**Background**
A toy company wants a small flying toy for dark rooms and calm evenings: a mini quadcopter with a spinning ring of LEDs. The ring turns about one of its own diameters, so its lights draw a ball round the craft. Held level, the ring also guards the propellers. Beginners will fly it, catch it and crash it.

**Goals**
- At most 150 mm across and 60 g, ready to fly.
- 0.09 hours in the hover with the ring turning and lit, at about 14 W from a nominal 3.7 V supply.
- Thrust of at least 1.3 times the weight on a half-empty battery.
- The lights pass each point of the ball at least 15 times a second.
- The ring can be held still, level or upright. The craft takes off from a flat floor and lands on it.
- With the ring level, a flat wall can't reach the propellers.
- A hand that stops the ring feels no more than 0.5 N at the rim from the drive, and breaks nothing.

**Constraints**
- 100,000 a year.
- It flies with the company's 2.4 GHz handset.
- It charges from a 5 V USB lead without being opened. The battery can be changed, but only with a tool, and no fastener may come loose from its cover.
- Owners change propellers with bare fingers.
- It survives a fall of 1 m onto a hard floor.
- The maker is a toy moulder with hand assembly. Once assembly of the body has begun, soldering irons reach the work only from above. Moulds open straight, with few side slides.

The designer's answer:

**A ball of light round four propellers**

The ring sweeps a sphere, and everything else has to live inside it. I set the rotors on a 70 mm circle, which puts neighbours 49.5 mm apart, and use 40 mm propellers. Their tips reach 55 mm from the middle and about 11.5 mm above the ring's axis, so 56.2 mm from its centre. The ring's inner radius is 60.1 mm, which leaves 3.9 mm. Propellers of 48 mm would lift more per watt, but their tips would touch the sphere and pass 1.5 mm from each other.

The ring is 130 mm outside. I could use all of the 150 mm, but the air drag of a ring that turns about its diameter grows with the fourth power of its radius. That would be 1.8 times the torque, and a heavier ring, for a slightly larger ball.

The shaft lies across the body, 19 mm over the feet. The ring's radius is 65 mm, so it can't turn on the ground: it touches at about 16 degrees of tilt. Legs that let it turn there would have to lift the shaft by more than 46 mm. Short feet and a ring that parks level are lighter, so parking becomes a function of the drive.

**Lift and current**

Each propeller sits straight on the 1 mm shaft of a 7 x 16 mm coreless motor. At 45,000 rpm and 0.8 mN m I expect 0.23 N from each, so 0.92 N against a weight of 0.49 N. On a half-empty cell under load I estimate 1.5 times the weight.

The cell is a 350 mAh lithium-polymer pouch. Hover should take 3.7 A with ring and lights on, about 14 W. With every drive at its peak the draw is 12.7 A. The cell's 30C rating gives 10.5 A, and 21 A for 10 s; the plug bears 9 A, and 15 A for 10 s. The peaks are therefore allowed, but only briefly. Jammed rotors could hold them there until the plug or cell burns, so the board measures the cell's current and cuts the rotors once it has stood above 9 A for 2 s. Full throttle takes 7 A. One jammed rotor makes that 7 - 1.6 + 3 = 8.4 A, which plug and cell bear and the cut-off lets pass. Its own motor then takes 11 W standing still and can burn out; how to catch that is still open.

**Turning the ring**

Fifteen passes a second means 450 rpm, since each half of the ring passes once a turn. At 600 rpm the drag is about 0.6 mN m (half the air density x drag factor 1.2 x 4.9 mm of width x speed squared x 8/3 of radius to the fourth). Brushes and bearings add to that.

A 6 x 12 mm coreless motor gives 0.17 mN m at 21,000 rpm. One gear stage from a nine-tooth pinion would need a wheel of 314 teeth, 94 mm across at module 0.3. Three stages do it inside the body: 28/9 x 28/10 x 40/10 = 34.8. That gives 603 rpm and, at 73 % efficiency, 4.3 mN m, or 15 with the motor stalled. The craft feels the same torque in pitch. Shifting 0.09 N between the front and rear pairs of rotors balances 4.3 mN m.

The LEDs need 0.27 A on a turning part. A small cell in the ring would avoid contacts, but it adds a second thing to charge and has to be balanced. I use two brass sleeves of 6.5 mm on a nylon body, with phosphor bronze brushes on the board. Brushes that only touched would lose contact with the shaft's play, so their feet stand 0.3 mm inward and the sleeves bend the blades back. That presses each with about 0.2 N and costs the ring 0.4 mN m. Two contacts carry power only, so the LEDs cycle their colours by themselves.

**Parking level or upright**

Holding the ring with the motor alone would need an angle sensor and steady current. A potentiometer on the shaft would turn over 3,000 times a flight and wear. Instead, the last gear carries two pins 90 degrees apart. Forward, they push a sprung pawl aside. In reverse, one lands on the pawl's end and the ring stops, level or upright. A magnet in the same gear passes a Hall switch once a turn, so the processor knows when to reverse.

**When a hand catches it**

The last gear is loose on the shaft. A spring seats its notch on two teeth of the far hub: 0.9 N/mm x 4.3 mm of compression = 3.9 N. The teeth have 40 degree flanks and bear near their outer ends, at about 2.7 mm, which gives 13 to 16 N mm for friction of 0.2 to 0.3. The rub of spring and gear adds to that. I aim for 20 N mm, which is 0.31 N at the rim. The clutch catches again after half a turn, and a ring half a turn out still parks level and upright.

The shaft is a spring-hard 301 stainless tube, 3.5 mm with a 0.25 mm wall, and carries the strip's leads inside. One weak section is at the cross pin's hole, 39 mm from the clamp. A 10 N knock on the clamp gives 390 N mm there. With the hole in the stretched wall the section modulus is 1.3 mm³, so 300 MPa before the hole's own stress peak. The 1.5 mm hole for the leads, just inside the near bearing, sees about as much. Two separate stub shafts would each need their own long bearing; the through shaft uses the body's 26 mm width as its span.

**Shells, ring and gears**

At 100,000 a year the plastic parts made here are injection moulded. Frame, upper shell and battery cover are ABS with walls of about 1 mm and 1 degree of draft. Frame and shell meet at 16 mm, and each carries half of the shaft's bearings. The slotted pods grip the motor cans with 0.08 mm of interference, and the shell's caps end 0.2 mm above the cans. The frame's tool needs three slides, for latch and hook windows; the shell's needs none.

The ring is a polypropylene channel that shuts in the LED strip, closed by two staked liners and two screwed ABS clamps. Hubs, pawl, case and compound gears are acetal. The pin gear and motor pinion are nylon, as are the propellers.

**Putting it together**

The ring drive is built on its shaft at the bench: far hub, gearbox, spring, slip rings and near hub slide on freely, and a cross pin at each end holds them. Motors go into the frame, then the board onto its two pegs. Rotor leads come up a chute, along the hollow arms and onto pads on the board's top. The drive drops in and its two leads are soldered. Then come the shell, ring, clamps, propellers and cell. The battery cover hooks in at the tail and has two captive screws at the nose.

**Check against the brief**

The larger cell with its bay, the bows over the propeller tips, and the stronger shaft with the ring's soft mount aren't yet in the model that follows. All of them hold up its release.

- Size: met, 130 mm.
- Mass: about 50 g estimated against 60; to be weighed. The larger cell, the bows and a stronger shaft come on top.
- Running time: 0.35 Ah / 3.7 A = 0.095 h, using the whole cell. The low-voltage cut-off eats into that 5 % margin; to be tested. With the usual fifth left in the cell it is 0.076 h: missed. The cell and its bay must grow: to 0.09 x 3.7 / 0.8 = 0.42 Ah at today's weight, and further for the weight that the changes add.
- Power: 3.7 V x 3.7 A = 14 W, an estimate to be tested. The added weight raises it: the larger cell alone adds about 3 g, and the rotors' 12 W grow with weight to the power 1.5, so 12 x (53/50)^1.5 + 1.7 W for the rest = 14.8 W. What the bows and the shaft add must be saved elsewhere.
- Thrust: 1.5 estimated against 1.3; to be tested. The target holds up to 50 x 1.5 / 1.3 = 57.7 g, so the changes may add less than 8 g.
- Passes of light: 20 a second at the motor's rated speed; to be tested on a low cell.
- Parking, take-off and landing: the stops lie at level and upright, but against turning forward only the gears' friction and the braked motor hold the ring. That, and reversing on time, are to be tested.
- Wall guard: met while the ring stays level, since it stands 10 mm beyond the tips. With the nose 20 degrees down, a push of 0.9 N on the rim (20 N mm / 22 mm) slips the clutch and turns the ring away. Backing into a wall with the tail down, only the gears' friction and the braked motor hold the ring, so it gives way sooner. Both are to be tested. Stopping 50 g from 1 m/s in 10 mm takes 2.5 N, so a bump tilted like this misses the target. Fixed bows on the pods must shield the tips; their fit and weight have to be worked out.
- Hand on the ring: 0.31 N by design; to be tested. The gears' teeth bear 60 N mm, three times what the clutch passes, but a held ring stalls its motor at 3.7 V x 0.4 A = 1.5 W, which can burn it out. The firmware must cut it when the Hall switch's pulses stop. The stalled motor gives 15 N mm, and more while it reverses the turning ring, so a slippery clutch could let go before the ring parks. The firmware therefore lets the ring run down to 60 rpm and reverses it on a quarter of the voltage. Even on a full cell that gives (4.2 V / 4 + 0.33 V from the turning motor) / 9.25 ohm x 1.5 mN m/A x 34.8 / 0.73 = 11 N mm, under the clutch's 13. That leaves out the knock as the ring lands on the pawl, which the clutch must pass too: the ring's energy there has to be worked out, and its reverse speed limited to suit.
- Handset: a 31 mm quarter-wave antenna suits 2.4 GHz. It passes 1 mm over the grounded shell of the charging socket, which can detune it; range to be tested. The handset's radio protocol has still to be asked of the company, and the radio matched to it.
- Charging: met, through a micro-USB socket in the nose at 0.3 A. Small wire connectors are rated for only about 30 matings, which is 30 charges; micro-USB is rated for 10,000. A USB-C socket is longer and wider, and its legs would meet the seats of the shell's front screws.
- Battery change: met for the tool, since two screws hold the cover. Their 1.4 mm thread can't drop through the cover's 1.2 mm holes, but it was screwed in through them; whether it screws out again when pulled and turned on is to be tested.
- Propeller change: 3 mm of grip on the shaft; pull-off force to be tested.
- Fall of 1 m: missed by estimate, and to be tested. Stopped in 5 mm on one clamp, it brings 98 N, or 2,900 MPa in the shaft, more than spring-hard 301 bears. The shaft must be strengthened and the ring softly mounted on it, since a stiffer shaft alone bends less and is hit harder; how has to be worked out.
- Soldering from above: met, all the pads are on the board's top. The ring motor's two lie in the 2 mm between its end and the frame's wall, where a fine upright iron reaches them; nearer the shaft, one would lie 4 mm under the slip ring body.
- Few slides: met, three in the frame's mould and one each in the battery cover's and gear cover's.

Two more weak spots remain. Most of the ring's band lies above the shaft's axis, so its balance at 600 rpm needs a test. And the liners are staked, so a dead LED strip costs the whole ring.

design.py (build123d, millimetres) builds the pieces and their assembly, and ends with product, the parts list, where each made piece names the folder of its shop programs. Its other words: bodies: what moves as one, the first standing still; joins: how the copies of a body hold; joints: a tree, each at 0 in the pose drawn; flexible: thin and springy; stops: copies that meet at the end of a range; couples: gears, screws, belts and cables; followers: pushed along until they touch; springs: their two ends; cables: drawn only; order: each copy with the way it comes from, and how far; show: about six seconds of the product at work; set: formed after fitting; yearly: how many are made in a year; spec: the ratings, loads, sizes and flows of such a product; lead: screwed in along its way; aside: pushed off its place meanwhile; drives: what moves each axis; balances: it walks, flies, swims or balances; tolerances: datums, sizes and fits that matter, by piece. Part 1 of 2:

FILE: design.py
import functools
import math

from build123d import *


# ---- Layout: nose to +x, ring shaft along y
ROTOR_CIRCLE = 70
ROTOR_XY = ROTOR_CIRCLE / 2 * math.cos(math.radians(45))
CORNERS = [(1, -1), (-1, -1), (-1, 1), (1, 1)]  # front right, rear right, rear left, front left
BLADE_ANGLES = [29, -41, 29, -21]
AXIS_Z, RING_TILT = 19, 9.5
WALL, DRAFT, SEAM = 1, 1, 0.1
PRESS, POD_PRESS, SPINDLE_PRESS, LIGHT_PRESS = 0.05, 0.08, 0.05, 0.01  # interference: motor socket, slotted pods, motor shafts, pins and plugs
SOCKET_BAND, POD_BAND, SPINDLE_BAND, PIN_BAND = (-0.07, 0.01), (-0.06, 0.025), (-0.035, 0.025), (-0.06, 0)  # limits of those bores, under and over
SLIP, LEAD_IN = 0.1, 0.3  # play of what is slid on or glued, and its chamfer

# ---- Screws: pan head, thread-forming
SCREW_D, SCREW_LONG, SCREW_PITCH = 1.4, 5, 0.45
CAPTIVE_L, CAPTIVE_THREAD, CAPTIVE_WAIST_D, CAPTIVE_HOLE_D, CAPTIVE_Z = 7.5, 3.2, 1.1, 1.2, 2.3  # the battery cover's screws
PILOT_D, CLEAR_D, HEAD_ROOM_D, BOSS_D = 1.1, 1.6, 3.1, 3

# ---- Body
PART_Z = 16  # where frame and shell meet
BODY_L, BODY_R = 43, 3
BODY_W = 26
EAR_X, EAR_W, EAR_R = 13, 32, 2
FLOOR_Z, LOW_SEAM_Z, HIGH_SEAM_Z, STEP_X, STEP_LEAN = 1.1, 3.3, 6.6, 6, 0.3
BAY, BAY_X, BAY_WALL, FLOOR_T = (35.5, 21, 7.5), -1, 0.9, 1.1  # the cell's room between ribs, cover and deck
BAY_Z = FLOOR_Z + FLOOR_T
DECK_Z = BAY_Z + BAY[2]
DECK_TOP = DECK_Z + BAY_WALL
RIB_T, SEAT_T = 1.1, 0.8
ARM_W, ARM_ANGLE, ARM_L, ARM_LOW_Z, ARM_TOP_Z = 4.7, 60, 16.5, 10, 18.8
TAB = [(7.2, PART_Z), (6.4, 18.3), (5.7, 18.5), (5.3, 19.5), (4.3, 19.5), (4.1, AXIS_Z)]  # half of a bearing tab of the frame: x, z
# Outlines of the canopy: z, half length, half width, tail corner (along, across), nose corner (along, across), fullness
FLANK = [(PART_Z, BODY_L / 2, BODY_W / 2, 3, 3, 3, 3, 0.55), (19.5, 21.3, 12.8, 8, 6, 13, 9, 0.48),
         (23, 20.8, 12.3, 12.5, 8, 18.5, 10.5, 0.42), (28, 19.6, 11, 14.5, 8.5, 20.5, 9.3, 0.4)]
ROOF = [(-23, 20.9), (-15, 23.7), (-7, 25.2), (0, 26), (7, 25.5), (15, 22.8), (23, 19)]  # x, height of the crown
ROOF_R = 80
SPINE = [(21, -21.5, 2, 28), (26.9, -13.2, -1.4, 9.4)]  # z, from x, to x, width
RAIL_Y, RAIL_W, RAIL_H = 3.9, 1.4, 0.7
SCOOP = [(22, 1, 13.1, 4.6), (27, 5, 12.6, 3.2)]  # z, from x, to x, width
HUMP_X, HUMP_Z, HUMP_R, HUMP_Y, HUMP_W = -0.6, 22.4, 7, 7.5, 5.6
VENTS = [(6.6, 4.2, 4.4, 2), (12.8, 4.2, 1.4, 1.4), (18, 2.4, 3, 1.4), (-18.6, 4, 2.2, 1.4)]  # x, y, length, width
SHELL_SCREWS, POST_CORE = [(14, 6.3), (14, -6.3), (-18.2, -0.9)], 8.7
COVER_SCREWS = [(17.2, 13.2), (17.2, -13.2)]
HOOK_Y, HOOK_W, HOOK_Z, HOOK_REACH = 6, 3, 4.6, 0.7
SWITCH_AT, SWITCH_TAB = (-18.8, -6.6), (4.6, 9)  # slide switch PCM12 on a tab of the board; its lever stands 0.5 out of the tail
CHARGE_AT, CHARGE_TAB = (18.5, -0.5), (5.2, 9.4)  # micro-USB charging socket, on a tab of the board in a window of the nose
CHARGE_SOCKET, CHARGE_OUT = (5.2, 7.6, 2.7), 0.3  # it stands out of the tab, nearly flush with the nose
CHARGE_LEG_Y, CHARGE_LEG_D, CHARGE_HOLE_D = 3.4, 0.7, 0.9

# ---- Motor pods
POD_R, POD_LOW_R, POD_BELLY_Z, POD_BOTTOM_Z, POD_TOP_Z = 4.55, 4.45, 5.8, 2.3, 26.3
PEG_D = 2.1
BAND_R = 4.75
SLOT_W, SLOT_R, LONG_SLOT_Z, SHORT_SLOT_Z, CAP_SLOT_W, CAP_SLOT_R, CAP_SLOT_Z = 2.3, 3.05, 15, 12.2, 2, 3.3, 22.2
CAP_HOLE_D, CAP_PLAY, GRIP_L = 4.4, 0.05, 2.7  # GRIP_L: the straight seat of the can
CLIP_ANGLE, CLIP_R, CLIP_T, CLIP_TOP_Z, LATCH_X, LATCH_Z, BARB_W, BARB = 56, 4.8, 0.9, 20.7, (2.7, 4.35), (18.1, 19.7), 1.4, 0.4
LATCH_PLAY = 0.2
CHUTE_R, CHUTE_W, CHUTE_Z = 5.2, 1.5, 7  # way of the motor leads

# ---- Rotors: coreless motor 7 x 16 with a 1 mm shaft
MOTOR_D, MOTOR_L, MOTOR_SHAFT_D, MOTOR_SHAFT_L, MOTOR_Z = 7, 16, 1, 5.5, 9.1  # the can ends 0.2 under its cap
PROP_D, PROP_HUB_D, PROP_HUB_H, PROP_BORE = 40, 3.8, 6, 4
PROP_MOUTH = 1  # the bore's lead-in; 3 mm of grip let two fingers pull the propeller off
PROP_Z = MOTOR_Z + MOTOR_L + MOTOR_SHAFT_L - PROP_BORE
# Blade sections: radius, chord in plan, blade angle, height on the hub, thickness
BLADE = [(1, 2.6, 30, 3, 1.1), (4, 4.2, 24, 3.05, 0.9), (8, 6, 18, 3.1, 0.8), (12, 6.6, 15, 3.2, 0.75),
         (16, 5.8, 13, 3.3, 0.7), (18.6, 3.9, 12, 3.4, 0.7), (PROP_D / 2, 1.4, 12, 3.5, 0.6)]
CAMBER, BLADE_TAPER = 0.05, 0.2  # of the chord; of the thickness, from the middle to each edge

# ---- Ring, about the middle of its shaft
RING_R, RING_IN_R, RING_TOP_R, RING_LOW, RING_TOP, RING_WALL, RING_CROWN, RING_LAND = 65, 60.1, 61.3, -0.8, 5.2, 0.8, 0.25, 0.6
CHANNEL_IN_R, CHANNEL_OUT_R, CHANNEL_TOP = RING_IN_R + RING_WALL, RING_R - 0.7, 3.6
NUBS, NUB_R, NUB_D, NUB_H, RING_PEG_D = 10, 62.5, 3.7, 1.1, 1.2
PEG_PLAY, STAKE_D, STAKE_H = 0.2, 2.2, 0.4
CLAMP_ARC, CLAMP_PROUD, BLOCK_L, BLOCK_Y, BLOCK_LOW = 72, 0.6, 23, (51, 62.8), -4.3
PAD_TOP, CLAMP_Z, CLAMP_T, CLAMP_SCREW_X, CLAMP_Y = 4, -1.1, 1.2, 4.6, 53.7
LEDS, STRIP_T, STRIP_H, STRIP_GAP = 30, 0.2, 3.5, 3
STRIP_SOCKET, STRIP_PLUG, STRIP_PLUG_IN, STRIP_PLUG_Z, STRIP_PITCH = (3.7, 1.8, 2), (2.4, 2.2, 1.2), 1.2, 1.1, 0.8  # JST SUR
SHAFT_D = 3.5
SHAFT_L, SHAFT_WALL, SHAFT_HOLE_D, LEAD_HOLE_Y = 111, 0.25, 1.5, -9.7
HUB_Y, HUB_H, HUB_ROOT_D, HUB_FLANGE, HUB_FACE_D, HUB_RIBS, HUB_WELL_D, HUB_NOTCH = BODY_W / 2 + 0.15, 2.8, 10, 0.6, 8.6, 24, 4.6, (7.4, 1.8)
CROSS_PIN_D, CROSS_PIN_L, CROSS_HOLE_D = 0.8, 6, 0.85
CROSS_PIN_Y = HUB_Y + WALL + CROSS_PIN_D / 2
JOURNAL_D, JOURNAL_L, JOURNAL_PLAY = 6.2, 1.8, 0.2
HUB_END = HUB_Y - JOURNAL_L
SLEEVE_D, SLEEVE_WALL, SLEEVE_L = 6.5, 0.25, 2.6
COLLAR_Y, COLLAR_D, COLLAR_T, GROOVE_W, GROOVE_R = -4.6, 7.4, 1, 1.2, 2.4  # the slip rings' insulating body
SLEEVE_YS = [COLLAR_Y + b * (COLLAR_T + SLEEVE_L) / 2 for b in (-1, 1)]
BRUSH_T, BRUSH_W, BRUSH_H, BRUSH_FOOT, BRUSH_BEND, TANG_W, TANG_L = 0.15, 1.6, 7.8, 3, 0.6, 0.7, 1.5
BRUSH_SET = 0.3  # how far the sleeve bends the blade back, for about 0.2 N

# ---- Slip clutch: a spring seats the loose pin gear on two teeth of the far hub. They lift it at about 20 N mm (0.3 N on the ring's rim)
# and catch again after half a turn; the motor gives 15 N mm at most, and the gear's teeth bear 60
DETENT_H, DETENT_TOP, DETENT_ANGLE, DETENT_PLAY = 0.4, 0.8, 40, 0.02
CLUTCH_D, CLUTCH_WIRE, CLUTCH_L, CLUTCH_FREE = 4.7, 0.45, 6, 10.3

# ---- Ring drive, about the ring shaft; heights count from the gear case's back toward -y
CASE_Y, CASE_T = 11, 1.2
MODULE, SHIFT, BACKLASH = 0.3, 0.4, 0.06
MESH_IN = 0.05  # the pins stand this much closer, since the load takes up the play of the bores
MOTOR_TEETH, WHEEL_TEETH, PINION_TEETH, PIN_GEAR_TEETH = 9, 28, 10, 40  # 34.8 to 1
MESH_ANGLES = (176, 197, -15)  # from each axis to the next faster one
FACE, PIN_GEAR_FACE, END_PLAY, SHAFT_FLOAT = 1, 1.5, 0.2, 0.3
GEAR_PIN_D, GEAR_PIN_L, GEAR_PIN_H, PIN_FLOOR = 1, 8, 0.3, 0.8
DIMPLE_D, DIMPLE_H, COMPOUND_GATE = 1.3, 0.3, (1.5, 0)  # the gate lies sunk in a dimple
PAWL_H, PAWL_T = CASE_T + END_PLAY, 1.3
PIN_GEAR_H = PAWL_H + PAWL_T + SHAFT_FLOAT
SLOW_H = PIN_GEAR_H + PIN_GEAR_FACE + DETENT_H + SHAFT_FLOAT  # underside of the slower compound gear's wheel
FAST_H = SLOW_H + FACE + 2 * END_PLAY
PINION_L = SLOW_H - PIN_GEAR_H + END_PLAY
COVER_H, COVER_T = FAST_H + FACE + END_PLAY, 1.2
GEAR_HUB_D, GEAR_SEAT_D, GEAR_SEAT_L, GEAR_PLAY, STOP_PIN_D, STOP_PIN_R = 6, 5.4, 1, 0.15, 1.2, 4.2
CLUTCH_Y = CASE_Y - PIN_GEAR_H - PIN_GEAR_FACE - GEAR_SEAT_L  # where the spring bears on the gear
MAGNET_D, MAGNET_T, MAGNET_R, MAGNET_ANGLE, HALL_AT = 2, 1, 3.85, 225, (0, 4.2)  # index of the ring
PAWL_AT, PAWL_EYE_D, PAWL_TIP, PAWL_BACK, PAWL_TAIL, PAWL_LIFT = (5.7, -4.3), 2.7, (-2, 3.7), 0.5, (2.6, 0.5, 1.5), 21
SPRING_D, SPRING_WIRE, SPRING_L, SPRING_FREE, SPRING_ARM = 1.5, 0.15, 4.2, 4.9, 2.8
SPRING_DIP = 0.6  # the pocket's floor falls toward its mouth, where pip and spring swing down as the pawl lifts
CASE_POSTS = [(-18.2, -4.8), (10.6, -4.8)]
CASE_FEET, FOOT_H = (-14.3, 7.4), 4.2
LEAD_ARCH, HALL_ARCH = (-13.6, 6, 2.7), (0, 5, 1)  # x, width and height of the arches in case and cover
RING_MOTOR_D, RING_MOTOR_L, RING_MOTOR_SHAFT_D, RING_MOTOR_SHAFT_L, SOCKET_L = 6, 12, 0.8, 2.5, 3

# ---- Electrics
BOARD_L, BOARD_W, BOARD_T, BOARD_R, BOARD_Z = 40, 23, 0.8, 2, 11.7
BOARD_TOP = BOARD_Z + BOARD_T
BOARD_PEGS, BOARD_PEG_D, BOARD_PEG_HOLE_D = [(-17.8, 6.5), (17.6, -9.3)], 1.2, 1.4
CELL, CELL_PAD = (35, 20.5, 6.5), (35, 17, 1.5)  # pouch cell 652033 at its largest, with its protection board; the pad is squeezed to 1
PLUG, PLUG_AT, PLUG_PITCH, PLUG_PIN_D = (3.2, 6), (18.35, 7), 2, 1  # BT2.0 pair, mating along z
SOCKET_H, PLUG_H, PLUG_IN = 5, 4.2, 3
BARO, BARO_AT, FOAM, FOAM_R = (2, 2.5, 0.95), (11.3, -2), (4.5, 5, 3), 1
LEAD_D, STRIP_LEAD_D, SUPPLY_D, BEND = 0.5, 0.4, 1.5, 3.2  # BEND: radius in diameters
ROTOR_PADS = {1: (13.2, 15.2), -1: (-12.7, -14.6)}  # x of the pads at the nose and at the tail
ROTOR_PAD_Y, LEAD_HOLE_D, RING_MOTOR_PADS = 10.2, 0.7, [(-5.2, -10.7), (-3.6, -10.7)]
SUPPLY_PADS, SUPPLY_HOLE_D = [(PLUG_AT[0], PLUG_AT[1] + b * PLUG_PITCH / 2) for b in (1, -1)], 1.3
ANTENNA_PAD, ANTENNA_Z, BRUSH_HOLE_D, SWITCH_PEG_D = (18.3, -7), 16.6, 1.3, 0.9

UP = (Align.CENTER, Align.CENTER, Align.MIN)


def polar(r, angle, origin=(0, 0)):
    return (origin[0] + r * math.cos(math.radians(angle)), origin[1] + r * math.sin(math.radians(angle)))


def lean(height):
    """What a drafted wall moves over that height."""
    return height * math.tan(math.radians(DRAFT))


def pilot_hole(depth):
    """The cored hole for a screw, from z = 0 upward."""
    return Solid.make_cone(PILOT_D / 2 + 0.03, PILOT_D / 2 + 0.03 - 0.6 * lean(depth), depth)


def downward(z):
    return Plane(origin=(0, 0, z), x_dir=(1, 0, 0), z_dir=(0, 0, -1))


SLOW_AT = polar(MODULE * (PIN_GEAR_TEETH + PINION_TEETH) / 2 - MESH_IN, MESH_ANGLES[0])
FAST_AT = polar(MODULE * (WHEEL_TEETH + PINION_TEETH) / 2 - MESH_IN, MESH_ANGLES[1], SLOW_AT)
RING_MOTOR_AT = polar(MODULE * (WHEEL_TEETH + MOTOR_TEETH) / 2, MESH_ANGLES[2], FAST_AT)
GEAR_PINS = [SLOW_AT, FAST_AT, PAWL_AT]
CASE_FOOT = BOARD_TOP - AXIS_Z
CASE_ENDS = (CASE_POSTS[0][0] - BOSS_D / 2 - 0.1, CASE_POSTS[1][0] + BOSS_D / 2 + 0.1)
FOOT_SCREWS = [(x, CASE_Y - COVER_H - COVER_T - BOSS_D / 2) for x in CASE_FEET]
DECK_SCREWS = SHELL_SCREWS + FOOT_SCREWS
SPRING_AT = (PAWL_AT[0] + PAWL_BACK, PAWL_AT[1] + SPRING_ARM, PAWL_H + PAWL_T / 2)
BRUSH_X = SLEEVE_D / 2 + BRUSH_T - BRUSH_SET
BRUSH_PADS = [(BRUSH_X - BRUSH_FOOT - BRUSH_T / 2, y) for y in SLEEVE_YS]
RING_MOTOR_END = CASE_Y - COVER_H - COVER_T - RING_MOTOR_L
BOARD_TABS = [(SWITCH_AT, SWITCH_TAB), (CHARGE_AT, CHARGE_TAB)]
ROTORS = [(a * ROTOR_XY, b * ROTOR_XY) for a, b in CORNERS]
PODS = [Pos(*at) for at in ROTORS]
OUTWARD = [Pos(*at) * Rot(0, 0, math.degrees(math.atan2(at[1], at[0]))) for at in ROTORS]  # x points away from the middle
INWARD = [Pos(*at) * Rot(0, 0, math.degrees(math.atan2(-b * math.sin(math.radians(ARM_ANGLE)), -a * math.cos(math.radians(ARM_ANGLE)))))
          for at, (a, b) in zip(ROTORS, CORNERS)]  # x points along the arm


# ---------------------------------------------------------------- lower frame and battery cover
def bay_plan(plane, inset):
    """Outline of the body with its wider nose."""
    with BuildSketch(plane) as plan:
        RectangleRounded(BODY_L - 2 * inset, BODY_W - 2 * inset, BODY_R - inset)
        with Locations(((EAR_X + BODY_L / 2) / 2, 0)):
            RectangleRounded(BODY_L / 2 - EAR_X - 2 * inset, EAR_W - 2 * inset, EAR_R - inset)
    return plan.sketch


def arm_plan(plane, inset, length=ARM_L, width=ARM_W):
    with BuildSketch(plane) as plan:
        with Locations(*INWARD):
            Rectangle(length - inset, width - 2 * inset, align=(Align.MIN, Align.CENTER))
    return plan.sketch


def pod_cup(inside, grow=0):
    """A lower pod with its foot, or the room in it."""
    with BuildPart() as cup:
        with BuildSketch(Plane.XZ):
            with BuildLine():
                if inside:
                    r, floor = (MOTOR_D - POD_PRESS) / 2 + grow, POD_BOTTOM_Z + WALL - grow
                    belly, mouth = (r - lean(MOTOR_Z - POD_BELLY_Z), POD_BELLY_Z), r + lean(PART_Z - MOTOR_Z - GRIP_L)
                    Polyline(belly, (r, MOTOR_Z), (r, MOTOR_Z + GRIP_L), (mouth, PART_Z - LEAD_IN), (mouth + 0.15, PART_Z), (0, PART_Z), (0, floor), (PEG_D / 2, floor))
                    TangentArc(belly, (PEG_D / 2, floor), tangent=(-lean(1), -1))
                else:
                    Polyline((POD_LOW_R, POD_BELLY_Z), (POD_R, PART_Z), (0, PART_Z), (0, 0), (PEG_D / 2 - 0.3, 0),
                             (PEG_D / 2 - 0.05, 0.3), (PEG_D / 2, POD_BOTTOM_Z))
                    TangentArc((POD_LOW_R, POD_BELLY_Z), (PEG_D / 2, POD_BOTTOM_Z), tangent=(POD_LOW_R - POD_R, POD_BELLY_Z - PART_Z))
            make_face()
        revolve(axis=Axis.Z)
    return cup.part


@functools.cache
def pod_slots():
    """Two long slots on the outer sides of each pod, and a short one toward its neighbour; the rim runs on above them and carries the clip."""
    slots = []
    for (x, y), (a, b) in zip(ROTORS, CORNERS):
        for angle, top in ((90 * b, LONG_SLOT_Z), (90 - 90 * a, LONG_SLOT_Z), (90 + 90 * a, SHORT_SLOT_Z)):
            with BuildPart() as slot:
                with BuildSketch(Plane.YZ.offset(SLOT_R)):
                    Polygon((-SLOT_W / 2 - lean(top), 0), (SLOT_W / 2 + lean(top), 0), (SLOT_W / 2, top), (-SLOT_W / 2, top), align=None)
                extrude(amount=2)
            slots.append(Pos(x, y) * Rot(0, 0, angle) * slot.part)
    return slots


def frame_room(grow=0):
    """The room over the deck, in the arms and in the pods."""
    top = downward(PART_Z)
    with BuildPart() as room:
        extrude(bay_plan(top, WALL - grow), PART_Z - DECK_TOP + grow, taper=DRAFT)
        extrude(arm_plan(top, WALL - grow), PART_Z - ARM_LOW_Z - WALL + grow, taper=DRAFT)
        extrude(arm_plan(top, -grow, CHUTE_R + 0.2, CHUTE_W + 0.3), PART_Z - CHUTE_Z + grow, taper=DRAFT)
        with Locations(*PODS):
            add(pod_cup(True, grow))
    return room.part


def tab_notches():
    """The windows of the switch, in the tail, and of the charging socket, in the nose."""
    with BuildPart() as notches:
        with BuildSketch(Plane.XY.offset(BOARD_Z - 0.2)):
            for (x, y), (_, width) in BOARD_TABS:
                with Locations((math.copysign(BODY_L / 2, x), y)):
                    Rectangle(3.2 * WALL, width + 0.4)
        extrude(amount=PART_Z - BOARD_Z + 0.2, taper=-DRAFT)
    return notches.part


def bay_rib(depth, width):
    """A rib under the deck, behind the face x = 0 that holds the cell; its end is bevelled to lead the pouch in."""
    with BuildPart() as rib:
        for z, bevel in ((DECK_Z, 0), (HIGH_SEAM_Z + 1.2, 0), (HIGH_SEAM_Z, 0.5)):
            draft = lean(DECK_Z - z)
            with BuildSketch(Plane.XY.offset(z)):
                with Locations((bevel + draft, 0)):
                    Rectangle(depth - bevel - 2 * draft, width - 2 * draft, align=(Align.MIN, Align.CENTER))
        loft(ruled=True)
    return rib.part


def latch_windows(side, reach=5):
    """The windows of the two clips on that side; they open along y."""
    with BuildPart() as windows:
        with Locations(*[(a * (ROTOR_XY + sum(LATCH_X) / 2), side * (ROTOR_XY + 1 + reach / 2), LATCH_Z[0]) for a in (-1, 1)]):
            Box(LATCH_X[1] - LATCH_X[0], reach, LATCH_Z[1] - LATCH_Z[0], align=UP)
    return windows.part


def hook_windows(reach=2):
    with BuildPart() as windows:
        with Locations(*[(-BODY_L / 2 + 1.5, y, HOOK_Z - 0.05) for y in (-HOOK_Y, HOOK_Y)]):
            Box(reach, HOOK_W + 0.4, WALL + 0.3, align=(Align.MAX, Align.CENTER, Align.MIN))
    return windows.part


def seam_step(gap):
    """Side view of all that lies under the stepped seam of the battery cover."""
    with BuildSketch(Plane.XZ) as step:
        Polygon((-BODY_L, 0), (BODY_L, 0), (BODY_L, HIGH_SEAM_Z - gap), (STEP_X + STEP_LEAN + gap, HIGH_SEAM_Z - gap),
                (STEP_X + gap, LOW_SEAM_Z - gap), (-BODY_L, LOW_SEAM_Z - gap), align=None)
    return step.sketch


def bearing_tab(gap):
    with BuildSketch(Plane.XZ) as tab:
        half = [(x + gap * (1 if k < 4 else -1), z + gap * (0 < k < 5)) for k, (x, z) in enumerate(TAB)]
        Polygon(*half, *[(-x, z) for x, z in reversed(half)], align=None)
    return tab.sketch


def make_lower_frame():
    top = downward(PART_Z)
    with BuildPart() as clip:
        with BuildSketch(Plane.XZ):
            back, root = CLIP_R + CLIP_T, (POD_R - 0.3, PART_Z - 2)
            with BuildLine():
                Polyline((back, PART_Z - 0.5), (back, PART_Z), (back - 0.05, CLIP_TOP_Z - 0.3), (back - 0.3, CLIP_TOP_Z), (CLIP_R + 0.2, CLIP_TOP_Z),
                         (CLIP_R + 0.05, CLIP_TOP_Z - 0.3), (CLIP_R, PART_Z), (root[0], PART_Z), root)
                TangentArc((back, PART_Z - 0.5), root, tangent=(-lean(3), -1))
            make_face()
        revolve(axis=Axis.Z, revolution_arc=CLIP_ANGLE)
    with BuildPart() as ledges:
        with BuildSketch(Plane.XY.offset(POD_BOTTOM_Z)):
            with PolarLocations(MOTOR_D / 2 - 0.2, 3, start_angle=-90, angular_range=270):
                Rectangle(1.8, WALL + 0.2)
        extrude(amount=MOTOR_Z - POD_BOTTOM_Z, taper=DRAFT)
        add(pod_cup(True, WALL / 3), mode=Mode.INTERSECT)
    with BuildPart() as peg:
        Cylinder(BOARD_PEG_D / 2, BOARD_TOP - DECK_TOP, align=UP)
        chamfer(peg.edges().sort_by(Axis.Z)[-1], LEAD_IN)
    with BuildPart() as tab:
        with BuildSketch(Plane.XY.offset(PART_Z)):
            Rectangle(BODY_L, WALL)
        extrude(amount=JOURNAL_D, taper=0.6 * DRAFT)
        extrude(bearing_tab(0), WALL, both=True, mode=Mode.INTERSECT)
    with BuildPart() as frame:
        # tub, arms, lead chutes and pods
        extrude(bay_plan(top, 0), PART_Z - LOW_SEAM_Z, taper=DRAFT)
        extrude(arm_plan(top, 0), PART_Z - ARM_LOW_Z, taper=DRAFT)
        extrude(arm_plan(top, 0, CHUTE_R + 0.2 + WALL, CHUTE_W + 0.3 + 2 * WALL), PART_Z - CHUTE_Z + WALL, taper=DRAFT)
        with Locations(*PODS):
            add(pod_cup(False))
        add(frame_room(), mode=Mode.SUBTRACT)
        # battery bay
        extrude(bay_plan(Plane.XY.offset(LOW_SEAM_Z), WALL + lean(PART_Z - LOW_SEAM_Z)), DECK_Z - LOW_SEAM_Z, taper=DRAFT, mode=Mode.SUBTRACT)
        extrude(seam_step(0), EAR_W / 2 + 1, both=True, mode=Mode.SUBTRACT)
        # ribs round the cell, bosses for the cover's screws
        with Locations(*[Pos(BAY_X + x, b * BAY[1] / 2) * Rot(0, 0, 90 * b) for x in (-10, 6) for b in (-1, 1)],
                       *[Pos(BAY_X - BAY[0] / 2, y) * Rot(0, 0, 180) for y in (-3, 3)]):
            add(bay_rib(1.8, RIB_T))
        with Locations((BAY_X + BAY[0] / 2, -1.5)):
            add(bay_rib(RIB_T + 0.2, 8))
        with BuildSketch(downward(DECK_Z)):
            with Locations(*COVER_SCREWS):
                Circle(BOSS_D / 2 + 0.1)
            with Locations(*[(x, y + math.copysign(1.4, y)) for x, y in COVER_SCREWS]):
                Rectangle(BOSS_D - 1, 1.2)
        extrude(amount=DECK_Z - HIGH_SEAM_Z, taper=DRAFT)
        with Locations(*[(x, y, HIGH_SEAM_Z) for x, y in COVER_SCREWS]):
            add(pilot_hole(DECK_TOP - HIGH_SEAM_Z), mode=Mode.SUBTRACT)
        add(hook_windows(), mode=Mode.SUBTRACT)
        # seats of the board, with the screws' heads sunk over the cell, and two pegs that locate it
        with Locations(*[(x, y, DECK_Z) for x, y in DECK_SCREWS]):
            with Locations((0, 0, BAY_WALL)):
                Cylinder(HEAD_ROOM_D / 2 + WALL, BOARD_Z - DECK_TOP, align=UP)
            Cylinder(HEAD_ROOM_D / 2, BOARD_Z - SEAT_T - DECK_Z, align=UP, mode=Mode.SUBTRACT)
            Cylinder(CLEAR_D / 2, BOARD_Z - DECK_Z, align=UP, mode=Mode.SUBTRACT)
        with Locations(*[(x, y, DECK_TOP) for x, y in BOARD_PEGS]):
            add(peg.part)
        # the supply socket hangs through the deck
        with Locations((*PLUG_AT, DECK_Z)):
            Box(PLUG[0] + 0.4, PLUG[1] + 0.6, BAY_WALL, align=UP, mode=Mode.SUBTRACT)
        add(tab_notches(), mode=Mode.SUBTRACT)
        # lower halves of the ring shaft's bearings
        with Locations(*[(0, side * (BODY_W - WALL) / 2) for side in (-1, 1)]):
            add(tab.part)
        with Locations((0, 0, AXIS_Z)):
            Cylinder(JOURNAL_D / 2, BODY_W + 2, rotation=(90, 0, 0), mode=Mode.SUBTRACT)
        # ledges under the motors, slots and clips
        with Locations(*OUTWARD):
            add(ledges.part)
        add(pod_slots(), mode=Mode.SUBTRACT)
        with Locations(*[place * Rot(0, 0, -CLIP_ANGLE / 2) for place in OUTWARD]):
            add(clip.part)
        add([latch_windows(-1), latch_windows(1)], mode=Mode.SUBTRACT)
    return frame.part


def make_battery_cover():
    inset, inner_x = lean(PART_Z - HIGH_SEAM_Z), -BODY_L / 2 + lean(PART_Z - LOW_SEAM_Z) + WALL + SEAM
    head, thread, web = HEAD_ROOM_D / 2, CLEAR_D / 2 + 0.1, CAPTIVE_Z + BAY_WALL
    with BuildPart() as well:
        with BuildSketch(Plane.XZ):
            Polygon((0, BAY_Z), (head + WALL, BAY_Z), (head + WALL - 0.05, web - 0.3), (thread + WALL + 0.05, web + 0.3), (thread + WALL, HIGH_SEAM_Z), (0, HIGH_SEAM_Z), align=None)
        revolve(axis=Axis.Z)
    with BuildPart() as bore:
        with BuildSketch(Plane.XZ):
            Polygon((0, FLOOR_Z), (head + 0.03, FLOOR_Z), (head, CAPTIVE_Z), (CAPTIVE_HOLE_D / 2, CAPTIVE_Z), (CAPTIVE_HOLE_D / 2, web),
                    (thread - 0.05, web), (thread, HIGH_SEAM_Z), (0, HIGH_SEAM_Z), align=None)
        revolve(axis=Axis.Z)
    with BuildPart() as cover:
        extrude(bay_plan(downward(HIGH_SEAM_Z), inset), HIGH_SEAM_Z - FLOOR_Z, taper=DRAFT)
        fillet(cover.edges().group_by(Axis.Z)[0], 0.7)
        extrude(bay_plan(downward(HIGH_SEAM_Z), inset + WALL), HIGH_SEAM_Z - BAY_Z, taper=DRAFT, mode=Mode.SUBTRACT)
        extrude(seam_step(SEAM), EAR_W, both=True, mode=Mode.INTERSECT)
        # screw wells: a web that only the screw's waist passes, and above it room for the thread once undone
        with Locations(*COVER_SCREWS):
            add(well.part)
            add(bore.part, mode=Mode.SUBTRACT)
        # hooks that slide into the frame's tail
        with BuildSketch(Plane.XZ) as hook:
            Polygon((inner_x - 0.3, BAY_Z), (inner_x + BAY_WALL + 0.05, BAY_Z), (inner_x + BAY_WALL, HOOK_Z + WALL), (inner_x - HOOK_REACH, HOOK_Z + WALL),
                    (inner_x - HOOK_REACH, HOOK_Z + 0.2), (inner_x - HOOK_REACH + 0.3, HOOK_Z), (inner_x, HOOK_Z), (inner_x, LOW_SEAM_Z - SEAM), (inner_x - 0.3, LOW_SEAM_Z - SEAM), align=None)
        for y in (-HOOK_Y, HOOK_Y):
            extrude(Pos(0, y) * hook.sketch, HOOK_W / 2, both=True)
    return cover.part


# ---------------------------------------------------------------- upper shell
def flank_outline(z, half_l, half_w, tail_l, tail_w, nose_l, nose_w, full):
    with BuildSketch(Plane.XY.offset(z)) as outline:
        with BuildLine():
            for b in (-1, 1):
                for a, along, across in ((-1, tail_l, tail_w), (1, nose_l, nose_w)):
                    Bezier((a * (half_l - along), b * half_w), (a * (half_l - along * (1 - full)), b * half_w),
                           (a * half_l, b * (half_w - across * (1 - full))), (a * half_l, b * (half_w - across)))
                Line((tail_l - half_l, b * half_w), (half_l - nose_l, b * half_w))
            Line((-half_l, tail_w - half_w), (-half_l, half_w - tail_w))
            Line((half_l, nose_w - half_w), (half_l, half_w - nose_w))
        make_face()
    return outline.sketch


def mound(rows, wall, radius):
    """A raised part of the roof, between two rounded rectangles."""
    with BuildPart() as raised:
        for z, x0, x1, width in rows:
            slope = (rows[0][3] - rows[1][3]) / 2 / (rows[1][0] - rows[0][0])
            inset = wall * (math.hypot(1, slope) - slope)
            with BuildSketch(Plane.XY.offset(z - wall)):
                with Locations(((x0 + x1) / 2, 0)):
                    RectangleRounded(x1 - x0 - 2 * wall, width - 2 * inset, radius - wall * 0.7)
        loft()
    return raised.part


@functools.cache
def shell_form(wall):
    """The upper shell's outer body, or with a wall the room in it."""
    with BuildPart() as flank:
        # the corners lean more than the sides, so the room's corners grow above the rim
        loft([flank_outline(z, half_l - wall, half_w - wall, *[size + wall * grow for size in corners], full)
              for (z, half_l, half_w, *corners, full), grow in zip(FLANK, (-0.6, 0.6, 0.3, 0))])
    with BuildPart() as hump:
        with BuildSketch(Plane.XY.offset(HUMP_Z)) as arch:
            near, far, r = HUMP_Y - HUMP_W / 2 + wall, HUMP_Y + HUMP_W / 2 - wall, HUMP_R - wall
            Polygon((HUMP_X, near - 0.3), (HUMP_X + r, near + 0.2), (HUMP_X + r, far - 0.4), (HUMP_X, far + 0.1), align=None)
            fillet(arch.vertices().group_by(Axis.X)[-1], 1.1 - wall)
        revolve(axis=Axis((HUMP_X, 0, HUMP_Z), (0, -1, 0)), revolution_arc=180)
    with BuildPart() as fairing:
        with BuildSketch(Plane.XY.offset(PART_Z)):
            with Locations(((EAR_X + BODY_L / 2) / 2 - 0.05, 0)):
                RectangleRounded(BODY_L / 2 - EAR_X - 0.1 - 2 * wall, EAR_W - 2 * wall, EAR_R - wall)
        extrude(amount=ARM_TOP_Z - PART_Z - wall - 0.2, taper=5 * DRAFT)
        if not wall:
            fillet(fairing.edges().group_by(Axis.Z)[-1], 0.8)
    with BuildPart() as arms:
        extrude(arm_plan(Plane.XY.offset(PART_Z), wall, ARM_L + 2), ARM_TOP_Z - PART_Z - wall, taper=DRAFT)
        if not wall:
            fillet(arms.edges().group_by(Axis.Z)[-1], 0.6)
    with BuildPart() as cap:
        with BuildSketch(Plane.XZ) as side:
            if wall:
                r = MOTOR_D / 2 + CAP_PLAY + WALL - wall
                Polygon((0, PART_Z), (r + 0.25, PART_Z), (r + 0.08, PART_Z + 0.4), (r - 0.02, POD_TOP_Z - wall), (0, POD_TOP_Z - wall), align=None)
            else:
                Polygon((0, PART_Z), (BAND_R, PART_Z), (BAND_R - 0.05, ARM_TOP_Z - 0.1), (POD_R + 0.03, ARM_TOP_Z + 0.2),
                        (POD_R - 0.05, POD_TOP_Z), (0, POD_TOP_Z), align=None)
                fillet(side.vertices().group_by(Axis.Y)[-1].sort_by(Axis.X)[-1], 0.8)
        revolve(axis=Axis.Z)
    with BuildPart() as form:
        for x, crown in ROOF:
            with BuildSketch(Plane.YZ.offset(x)):
                edge, z = BODY_W / 2 + 2, crown - wall * (1 + abs(x) / 200)
                with BuildLine():
                    eave = z - edge ** 2 / (2 * ROOF_R)
                    ThreePointArc((-edge, eave), (0, z), (edge, eave))
                    Polyline((edge, eave), (edge, PART_Z - 2), (-edge, PART_Z - 2), (-edge, eave))
                make_face()
        loft()
        add(mound(SPINE, wall, 2))
        add(flank.part, mode=Mode.INTERSECT)
        add([mound(SCOOP, wall, 1.1), hump.part, fairing.part, arms.part])
        with Locations(*PODS):
            add(cap.part)
    return form.part


@functools.cache
def cap_slots():
    with BuildPart() as slots:
        with BuildSketch(Plane.XY.offset(CAP_SLOT_Z)):
            with Locations(*PODS):
                with PolarLocations(CAP_SLOT_R + 1, 4):
                    Rectangle(2, CAP_SLOT_W)
        extrude(amount=POD_TOP_Z - CAP_SLOT_Z + 1, taper=-DRAFT)
    return slots.part


def make_upper_shell():
    with BuildPart() as barb:
        with BuildSketch(Plane.XZ):
            top = LATCH_Z[1] - LATCH_PLAY
            Polygon((POD_R - 0.3, LATCH_Z[0] + 0.1), (BAND_R - 0.15, LATCH_Z[0] + 0.1), (CLIP_R + BARB, top - 0.4), (CLIP_R + BARB, top), (POD_R - 0.3, top), align=None)
        extrude(amount=BARB_W / 2, both=True)
    with BuildPart() as rail:
        z, x0, x1, _ = SPINE[1]
        with BuildSketch(Plane.XZ):
            with BuildLine():
                Polyline((x1 + 0.2, z - 0.6), (x0 - 0.5, z - 0.6), (x0 + 0.7, z + RAIL_H), (x1 - 3.5, z + RAIL_H))
                TangentArc((x1 - 3.5, z + RAIL_H), (x1 + 0.2, z - 0.6), tangent=(1, 0))
            make_face()
        extrude(amount=RAIL_W / 2, both=True)
    with BuildPart() as posts:
        with BuildSketch(Plane.XY.offset(BOARD_TOP)):
            with Locations(*SHELL_SCREWS):
                Circle(BOSS_D / 2)
        extrude(amount=POD_TOP_Z - BOARD_TOP, taper=-DRAFT * 0.6)
        with BuildSketch(Plane.XY.offset(AXIS_Z + RING_MOTOR_AT[1] + RING_MOTOR_D / 5)):
            with Locations((RING_MOTOR_AT[0], RING_MOTOR_END - 0.3)):
                Rectangle(RIB_T, 3, align=(Align.CENTER, Align.MAX))
        extrude(amount=POD_TOP_Z - AXIS_Z + 2, taper=-DRAFT * 0.6)
        with BuildSketch(Plane.XY.offset(BOARD_TOP + FOAM[2])):
            with Locations(BARO_AT):
                Rectangle(FOAM[0] - 0.5, WALL)
                Rectangle(WALL, FOAM[0] - 0.5)
        extrude(amount=POD_TOP_Z - BOARD_TOP, taper=-DRAFT * 0.6)
        with BuildPart(mode=Mode.INTERSECT):
            add(shell_form(WALL / 2))
            with Locations((0, 0, BOARD_Z)):
                Box(BODY_L, BODY_W, PART_Z - BOARD_Z, align=UP)
        with Locations(*[(x, y, BOARD_TOP) for x, y in SHELL_SCREWS]):
            add(pilot_hole(POST_CORE), mode=Mode.SUBTRACT)
    with BuildPart() as shell:
        add(shell_form(0))
        add(shell_form(WALL), mode=Mode.SUBTRACT)
        add(posts.part)  # screw bosses that also hold the board down, a rib behind the ring motor, a post for the barometer's foam
        with Locations((0, -RAIL_Y), (0, RAIL_Y)):
            add(rail.part)
        with Locations(*OUTWARD):
            add(barb.part)
        with BuildSketch(Plane.XY.offset(ARM_TOP_Z)):
            for x, y, length, width in VENTS:
                with Locations((x, -y), (x, y)):
                    Ellipse(length / 2, width / 2)
        extrude(amount=10, mode=Mode.SUBTRACT)
        add(cap_slots(), mode=Mode.SUBTRACT)
        with Locations(*[(x, y, POD_TOP_Z) for x, y in ROTORS]):
            Cylinder(CAP_HOLE_D / 2, 3 * WALL, mode=Mode.SUBTRACT)
        # upper halves of the ring shaft's bearings
        extrude(bearing_tab(SEAM), BODY_W, both=True, mode=Mode.SUBTRACT)
        with Locations((0, 0, AXIS_Z)):
            Cylinder(JOURNAL_D / 2, BODY_W + 2, rotation=(90, 0, 0), mode=Mode.SUBTRACT)
    return shell.part


# ---------------------------------------------------------------- propellers and motors
def mean_line(hand, u, chord, angle, height):
    """A point of a section's cambered middle, from u = -1 to 1 across its chord; the leading edge is the higher one, and hand 1 turns anticlockwise."""
    return (u * chord / 2, height + hand * u * chord / 2 * math.tan(math.radians(angle)) + CAMBER * chord * (1 - u * u))


def blade_section(hand, r, chord, angle, height, thick):
    """A cambered section, round at its leading edge and thin at its trailing edge."""
    points = []
    for u, v in (polar(1, 90 + 30 * k) for k in range(12)):
        y, z = mean_line(hand, u, chord, angle, height)
        points.append((y, z + math.copysign(abs(v) ** 0.7, v) * thick / 2 * (1 + BLADE_TAPER * hand * u)))
    with BuildSketch(Plane.YZ.offset(r)) as section:
        with BuildLine():
            Spline(points, periodic=True)
        make_face()
    return section.sketch


def propeller(hand):
    with BuildPart() as blade:
        loft([blade_section(hand, *row) for row in BLADE])
    with BuildPart() as prop:
        Cylinder(PROP_HUB_D / 2, PROP_HUB_H, align=UP)
        fillet(prop.edges().sort_by(Axis.Z)[-1], PROP_HUB_D / 2 - 0.4)
        with Locations(Rot(0, 0, 0), Rot(0, 0, 180)):
            add(blade.part)
        Cylinder((MOTOR_SHAFT_D - SPINDLE_PRESS) / 2, PROP_BORE, align=UP, mode=Mode.SUBTRACT)
        Cone(MOTOR_SHAFT_D / 2 + 0.25, (MOTOR_SHAFT_D - SPINDLE_PRESS) / 2, PROP_MOUTH, align=UP, mode=Mode.SUBTRACT)
    return prop.part


def make_propeller_ccw():
    return propeller(1)


def make_propeller_cw():
    return propeller(-1)


def coreless_stator(d, length, shaft):
    """Can, end cap, bearing tube and magnet of a coreless motor; its front face is at z = 0."""
    r, bore = d / 2, shaft / 2 + 0.02
    with BuildPart() as stator:
        with BuildSketch(Plane.XZ):
            Polygon((0, -length), (r - 0.15, -length), (r, 0.15 - length), (r, -0.25), (r - 0.25, 0), (bore, 0), (bore, 5 - length), (r - 1.3, 5 - length),
                    (r - 1.3, -0.8), (r - 0.4, -0.8), (r - 0.4, 1.2 - length), (0, 1.2 - length), align=None)
        revolve(axis=Axis.Z)
    return stator.part


def coreless_armature(d, length, shaft, out):
    """Shaft, commutator and cup winding."""
    r = d / 2
    with BuildPart() as armature:
        with BuildSketch(Plane.XZ):
            Polygon((0, 1.25 - length), (shaft / 2, 1.25 - length), (0.9, 1.8 - length), (0.9, 3.8 - length), (r - 0.65, 3.8 - length), (r - 0.65, -1.2), (r - 1.05, -1.2),
                    (r - 1.05, 4.8 - length), (shaft / 2, 4.8 - length), (shaft / 2, out - 0.1), (shaft / 2 - 0.1, out), (0, out), align=None)
        revolve(axis=Axis.Z)
    return armature.part


def make_rotor_motor():
    return coreless_stator(MOTOR_D, MOTOR_L, MOTOR_SHAFT_D)


def make_rotor_armature():
    return coreless_armature(MOTOR_D, MOTOR_L, MOTOR_SHAFT_D, MOTOR_SHAFT_L)


def make_ring_motor():
    return coreless_stator(RING_MOTOR_D, RING_MOTOR_L, RING_MOTOR_SHAFT_D)


def make_ring_armature():
    return coreless_armature(RING_MOTOR_D, RING_MOTOR_L, RING_MOTOR_SHAFT_D, RING_MOTOR_SHAFT_L)


# ---------------------------------------------------------------- ring
NUB_ANGLES = [360 / NUBS * k for k in range(NUBS)]
SHAFT_HOLES = [-CLAMP_Y, -LEAD_HOLE_Y, CLAMP_Y]
STRIP_PLUG_Y = -CHANNEL_IN_R - 0.1 + STRIP_SOCKET[1] - STRIP_PLUG_IN
CLAMP_SCREWS = [(a * CLAMP_SCREW_X, b * CLAMP_Y) for b in (-1, 1) for a in (-1, 1)]


def ring_channel(staked):
    """The ring; as moulded, the liners' pegs are longer by what their heads take."""
    with BuildPart() as head:
        Cylinder(STAKE_D / 2, STAKE_H, align=UP)
        fillet(head.edges().sort_by(Axis.Z)[0], STAKE_H - 0.1)
    with BuildPart() as pads:
        with BuildSketch(Plane.XY.offset(RING_LOW)):
            with Locations(*[(0, b * (BLOCK_Y[0] + BLOCK_Y[1]) / 2) for b in (-1, 1)]):
                RectangleRounded(BLOCK_L, BLOCK_Y[1] - BLOCK_Y[0], 1.2)
        extrude(amount=PAD_TOP - RING_LOW, taper=DRAFT)
        Cylinder(RING_IN_R + RING_WALL / 2, 4 * PAD_TOP, mode=Mode.INTERSECT)
    with BuildPart() as pockets:
        with BuildSketch(Plane.XY.offset(RING_LOW)):
            with Locations(*[(0, b * (BLOCK_Y[0] + BLOCK_Y[1]) / 2) for b in (-1, 1)]):
                Rectangle(BLOCK_L - 2 * WALL, BLOCK_Y[1] - BLOCK_Y[0] - 2 * WALL)
            Circle(RING_IN_R - 0.1, mode=Mode.INTERSECT)
            with Locations(*[(0, b * (SHAFT_L / 2 - 0.1)) for b in (-1, 1)]):
                Rectangle(2 * CLAMP_SCREW_X + BOSS_D, 2 * RING_WALL + 0.2, mode=Mode.SUBTRACT)
            with Locations(*CLAMP_SCREWS):
                Rectangle(BOSS_D, 2 * (CLAMP_Y - BLOCK_Y[0] - RING_WALL / 2), mode=Mode.SUBTRACT)
        extrude(amount=PAD_TOP - WALL - RING_LOW, taper=DRAFT)
    with BuildPart() as post:
        low, r = RING_LOW - NUB_H + STAKE_H, RING_PEG_D / 2
        for z, inner, outer, width in ((0.05, -r - 0.02, 1.8, RING_PEG_D + 0.15), (CHANNEL_TOP + 0.1, -r - 0.1, -0.1, RING_PEG_D + 0.3)):
            with BuildSketch(Plane.XY.offset(z)):
                with Locations((inner, 0)):
                    Rectangle(outer - inner, width, align=(Align.MIN, Align.CENTER))
        loft()
        with Locations((0, 0, low)):
            Cylinder(r, 0.1 - low, align=UP)
    with BuildPart() as ring:
        with BuildSketch(Plane.XZ) as band:
            with BuildLine():
                Polyline((RING_TOP_R, RING_TOP), (RING_IN_R + 0.15, RING_TOP), (RING_IN_R, RING_LOW), (RING_R, RING_LOW), (RING_R - 0.02, RING_LOW + RING_LAND))
                SagittaArc((RING_TOP_R, RING_TOP), (RING_R - 0.02, RING_LOW + RING_LAND), RING_CROWN)
            make_face()
            fillet(band.vertices().group_by(Axis.Y)[-1], 0.45)
        revolve(axis=Axis.Z)
        add(pads.part)
        # the channel for the LED strip
        with BuildSketch(Plane.XZ):
            with BuildLine():
                Polyline((CHANNEL_IN_R + 0.55, CHANNEL_TOP), (CHANNEL_IN_R + 0.1, CHANNEL_TOP), (CHANNEL_IN_R, RING_LOW), (CHANNEL_OUT_R, RING_LOW))
                SagittaArc((CHANNEL_IN_R + 0.55, CHANNEL_TOP), (CHANNEL_OUT_R, RING_LOW), RING_CROWN)
            make_face()
        revolve(axis=Axis.Z, mode=Mode.SUBTRACT)
        # pegs for liners and clamps
        with PolarLocations(NUB_R, NUBS):
            add(post.part)
        tip = STAKE_H if staked else head.part.volume / (math.pi * r ** 2)
        with Locations(*[(*polar(NUB_R, a), low - tip) for a in NUB_ANGLES if abs(a % 180 - 90) > CLAMP_ARC / 2]):
            add(head.part if staked else Solid.make_cylinder(r, tip))
        # saddles and end stops for the shaft, ways for its leads, and a window for the strip's socket
        add(pockets.part, mode=Mode.SUBTRACT)
        with BuildSketch(Plane.XZ):
            Circle(SHAFT_D / 2)
            Polygon((-SHAFT_D / 2, 0), (-SHAFT_D / 2 - 0.2, RING_LOW), (SHAFT_D / 2 + 0.2, RING_LOW), (SHAFT_D / 2, 0), align=None)
        extrude(amount=SHAFT_L / 2 + 0.1, both=True, mode=Mode.SUBTRACT)
        with Locations((0, 0, RING_LOW)):
            Box(2 * STRIP_PITCH, SHAFT_L + 4, STRIP_PLUG_Z + STRIP_LEAD_D - RING_LOW, align=UP, mode=Mode.SUBTRACT)
        with Locations(*[(0, b * RING_IN_R, RING_LOW) for b in (-1, 1)]):
            Box(STRIP_SOCKET[0] + 0.8, 2.4, STRIP_PLUG_Z + STRIP_SOCKET[2] / 2 + 0.3 - RING_LOW, align=UP, mode=Mode.SUBTRACT)
        with Locations(*[(x, y, RING_LOW) for x, y in CLAMP_SCREWS]):
            add(pilot_hole(PAD_TOP - WALL - RING_LOW), mode=Mode.SUBTRACT)
    return ring.part


def make_ring():
    return ring_channel(True)


def liner_arc(middle, arc, proud, nub_h):
    """A piece of the channel's floor, with a nub round each peg."""
    nubs = [polar(NUB_R, a) for a in NUB_ANGLES if abs((a - middle + 180) % 360 - 180) < arc / 2]
    with BuildPart() as nub:
        Cylinder(NUB_D / 2, nub_h, align=UP)
        fillet(nub.edges().sort_by(Axis.Z)[0], min(0.7, nub_h - 0.1))
    with BuildPart() as liner:
        with BuildSketch(Plane.XZ.rotated((0, 0, middle - arc / 2 + 0.1))):
            r0, r1 = CHANNEL_IN_R + 0.1, CHANNEL_OUT_R - 0.1
            Polygon(*([(r0, RING_LOW - proud), (r1, RING_LOW - proud)] if proud else [(r0, RING_LOW)]), (r1, RING_LOW), (r1 - 0.4, 0), (r0 + 0.05, 0), align=None)
        revolve(axis=Axis.Z, revolution_arc=arc - 0.2)
        with Locations(*[(x, y, RING_LOW - nub_h) for x, y in nubs]):
            add(nub.part)
            Cylinder((RING_PEG_D + PEG_PLAY) / 2, nub_h - RING_LOW, align=UP, mode=Mode.SUBTRACT)
    return liner.part


def make_ring_liner():
    return liner_arc(0, 180 - CLAMP_ARC, 0, NUB_H - STAKE_H)


def make_ring_clamp():
    """The block stays 0.3 off the ring, so that its two screws squeeze the shaft; its peg keys the shaft, round and along."""
    middle, depth = (BLOCK_Y[0] + BLOCK_Y[1]) / 2, BLOCK_Y[1] - BLOCK_Y[0]
    with BuildPart() as block:
        with BuildSketch(downward(CLAMP_Z)):
            with Locations((0, -middle)):
                RectangleRounded(BLOCK_L, depth, 0.8)
        extrude(amount=CLAMP_Z - BLOCK_LOW, taper=3 * DRAFT)
        # cored from below, where the screws' heads lie
        with BuildSketch(Plane.XY.offset(BLOCK_LOW)):
            with Locations((0, middle)):
                RectangleRounded(BLOCK_L - 2 * CLAMP_T, depth - 2 * CLAMP_T, 0.6)
        extrude(amount=CLAMP_Z - BLOCK_LOW - CLAMP_T, taper=DRAFT, mode=Mode.SUBTRACT)
        # the shaft's seat and its back
        with BuildSketch(Plane.XZ.offset(-BLOCK_Y[0] - 0.5)):
            Circle(SHAFT_D / 2 + CLAMP_T)
            with Locations((0, CLAMP_Z - CLAMP_T / 2)):
                Rectangle(BLOCK_L, BLOCK_L, align=(Align.CENTER, Align.MIN), mode=Mode.SUBTRACT)
        extrude(amount=1 - depth)
        Cylinder(SHAFT_D / 2, SHAFT_L + 0.4, rotation=(90, 0, 0), mode=Mode.SUBTRACT)
        with Locations((0, CLAMP_Y, CLAMP_Z - CLAMP_T / 2 - 0.2)):
            Cylinder((SHAFT_HOLE_D - SLIP) / 2, CLAMP_T / 2 + 0.4, align=UP)
        chamfer(block.edges().sort_by(Axis.Z)[-1], 0.2)
    with BuildPart() as clamp:
        add([block.part, liner_arc(90, CLAMP_ARC, CLAMP_PROUD, NUB_H)])  # the pegs locate it, the screws hold it
        with Locations(*[(x, y, CLAMP_Z) for x, y in CLAMP_SCREWS[2:]]):
            Cylinder(CLEAR_D / 2, 3 * WALL, mode=Mode.SUBTRACT)
    return clamp.part

def make_led_strip():
    """A straight flexible strip, curled into the channel, with a socket on its back; the gap between its ends takes up the ring's tolerance."""
    r = CHANNEL_IN_R + 0.1
    with BuildPart() as strip:
        with BuildSketch(Plane.XZ.rotated((0, 0, STRIP_GAP / 2))):
            with Locations((r, 0)):
                Rectangle(STRIP_T, STRIP_H, align=Align.MIN)
        revolve(axis=Axis.Z, revolution_arc=360 - STRIP_GAP)
        with Locations((0, 0, 1.3)):
            with PolarLocations(r + STRIP_T + 0.25, LEDS, start_angle=180 / LEDS):
                Box(0.6, 1.6, 1.5)
        with Locations((0, -r - STRIP_T / 2, STRIP_PLUG_Z)):
            Box(STRIP_SOCKET[0], STRIP_SOCKET[1] + STRIP_T / 2, STRIP_SOCKET[2], align=(Align.CENTER, Align.MIN, Align.CENTER))
        with Locations((0, STRIP_PLUG_Y, STRIP_PLUG_Z)):
            Box(*STRIP_PLUG, align=(Align.CENTER, Align.MIN, Align.CENTER), mode=Mode.SUBTRACT)
            with Locations((0, 0, STRIP_PLUG[2] / 2)):  # keyway
                Box(0.6, STRIP_PLUG[1], 0.4, align=(Align.CENTER, Align.MIN, Align.CENTER), mode=Mode.SUBTRACT)
    return strip.part


def make_strip_plug():
    with BuildPart() as plug:
        Box(STRIP_PLUG[0] + 2 * LIGHT_PRESS, *STRIP_PLUG[1:], align=(Align.CENTER, Align.MIN, Align.CENTER))
        with Locations((0, 0, STRIP_PLUG[2] / 2)):  # key
            Box(0.5, STRIP_PLUG[1], 0.3, align=(Align.CENTER, Align.MIN, Align.CENTER))
    return plug.part


def make_ring_shaft():
    """Spring-hard tube, along z; the strip's two leads run inside it."""
    with BuildPart() as shaft:
        Cylinder(SHAFT_D / 2, SHAFT_L)
        chamfer(shaft.edges().filter_by(GeomType.CIRCLE), 0.1)
        Hole(SHAFT_D / 2 - SHAFT_WALL)
        with Locations((0, 0, -CROSS_PIN_Y), (0, 0, CROSS_PIN_Y)):
            Cylinder(CROSS_HOLE_D / 2, 2 * SHAFT_D, rotation=(0, 90, 0), mode=Mode.SUBTRACT)
        # in the lower wall: a hole for each clamp's peg, and one for the leads
        with Locations(*[(0, 0, z) for z in SHAFT_HOLES]):
            Cylinder(SHAFT_HOLE_D / 2, SHAFT_D, rotation=(90, 0, 0), align=UP, mode=Mode.SUBTRACT)
    return shaft.part


def detent(play=0):
    """The clutch's ridge, along x under z = 0; with play, the notch that takes it."""
    top, run = DETENT_TOP / 2 + play, DETENT_H / math.tan(math.radians(DETENT_ANGLE))
    with BuildPart() as ridge:
        with BuildSketch(Plane.YZ):
            Polygon((-top - run, 0), (-top, -DETENT_H - 2 * play), (top, -DETENT_H - 2 * play), (top + run, 0), align=None)
        extrude(amount=JOURNAL_D, both=True)
    return ridge.part


def shaft_bore(d, low, high):
    """A bore along z with a lead-in at each end; the lower one is slight, to spare the clutch's faces."""
    with BuildPart() as bore:
        with BuildSketch(Plane.XZ):
            Polygon((0, low), (d / 2 + 0.15, low), (d / 2, low + LEAD_IN), (d / 2, high - LEAD_IN), (d / 2 + 0.2, high), (0, high), align=None)
        revolve(axis=Axis.Z)
    return bore.part


def make_shaft_hub():
    """The shoulder is z = 0. The cross pin lies captive in the notch's floor: it drives the hub, and takes the clutch spring and every knock along the shaft."""
    r = (JOURNAL_D - JOURNAL_PLAY) / 2
    with BuildPart() as teeth:
        add(detent())
        Cylinder(r - 0.15, 4 * DETENT_H, mode=Mode.INTERSECT)
        Cylinder((SHAFT_D + SLIP) / 2 + 0.15, 4 * DETENT_H, mode=Mode.SUBTRACT)
    with BuildPart() as rib:
        with BuildSketch(Plane.XZ):
            Polygon((HUB_FACE_D / 2 - 0.3, HUB_FLANGE / 2), (HUB_ROOT_D / 2 - 0.05, HUB_FLANGE / 2), (HUB_ROOT_D / 2 - 0.3, HUB_H - 0.9), (HUB_FACE_D / 2 - 0.3, HUB_H - 0.4), align=None)
        extrude(amount=0.3, both=True)
    with BuildPart() as hub:
        with BuildSketch(Plane.XZ):
            Polygon((0, -JOURNAL_L), (r - 0.15, -JOURNAL_L), (r, LEAD_IN - JOURNAL_L), (r, 0), (HUB_ROOT_D / 2, 0), (HUB_ROOT_D / 2, HUB_FLANGE),
                    (HUB_FACE_D / 2 + 0.2, HUB_FLANGE + 0.2), (HUB_FACE_D / 2, HUB_H - 0.2), (HUB_FACE_D / 2 - 0.2, HUB_H), (0, HUB_H), align=None)
        revolve(axis=Axis.Z)
        with PolarLocations(0, HUB_RIBS):
            add(rib.part)
        with Locations((0, 0, -JOURNAL_L)):
            add(teeth.part)
        with BuildSketch(Plane.XY.offset(WALL)):
            Circle(HUB_WELL_D / 2)
            Rectangle(CROSS_PIN_L + 0.2, CROSS_HOLE_D)
        extrude(amount=HUB_H, mode=Mode.SUBTRACT)
        with BuildSketch(Plane.XY.offset(WALL + CROSS_PIN_D)):
            RectangleRounded(*HUB_NOTCH, 0.3)
        extrude(amount=HUB_H, mode=Mode.SUBTRACT)
        add(shaft_bore(SHAFT_D + SLIP, -JOURNAL_L, WALL), mode=Mode.SUBTRACT)
    return hub.part


def make_cross_pin():
    return dowel(CROSS_PIN_D, CROSS_PIN_L)


def make_clutch_spring():
    return coil(CLUTCH_D, CLUTCH_WIRE, CLUTCH_L)


def make_slip_ring_body():
    """Its notched end, z = 0, is keyed by the near hub's teeth; the other seats the clutch spring. The collar stops the sleeves and keeps each brush on its own."""
    r, collar, length = SLEEVE_D / 2 - SLEEVE_WALL - SLIP / 4, HUB_END + COLLAR_Y, HUB_END + CLUTCH_Y - CLUTCH_L
    with BuildPart() as body:
        with BuildSketch(Plane.XZ):
            bore, low, high, draft = (SHAFT_D + SLIP) / 2, collar - COLLAR_T / 2, collar + COLLAR_T / 2, 0.6 * lean(collar)
            Polygon((bore + 0.15, 0), (r - 0.25, 0), (r - draft, 0.2), (r, low), (COLLAR_D / 2, low), (COLLAR_D / 2, high), (r, high),
                    (r - draft, length - 0.2), (r - 0.25, length), (bore + 0.2, length), (bore + draft, length - LEAD_IN), (bore, low), (bore + draft, LEAD_IN), align=None)
        revolve(axis=Axis.Z)
        add(Rot(180, 0, 0) * detent(DETENT_PLAY), mode=Mode.SUBTRACT)
        # the leads' groove under both sleeves, and their way down into the shaft
        for floor, end in ((GROOVE_R, high + SLEEVE_L), (0, low - SLEEVE_L)):
            with BuildSketch():
                with Locations((0, -floor)):
                    Rectangle(GROOVE_W, COLLAR_D, align=(Align.CENTER, Align.MAX))
            extrude(amount=end, taper=0.6 * DRAFT, mode=Mode.SUBTRACT)
    return body.part


def make_contact_sleeve():
    with BuildPart() as sleeve:
        Cylinder(SLEEVE_D / 2, SLEEVE_L)
        Hole(SLEEVE_D / 2 - SLEEVE_WALL)
    return sleeve.part
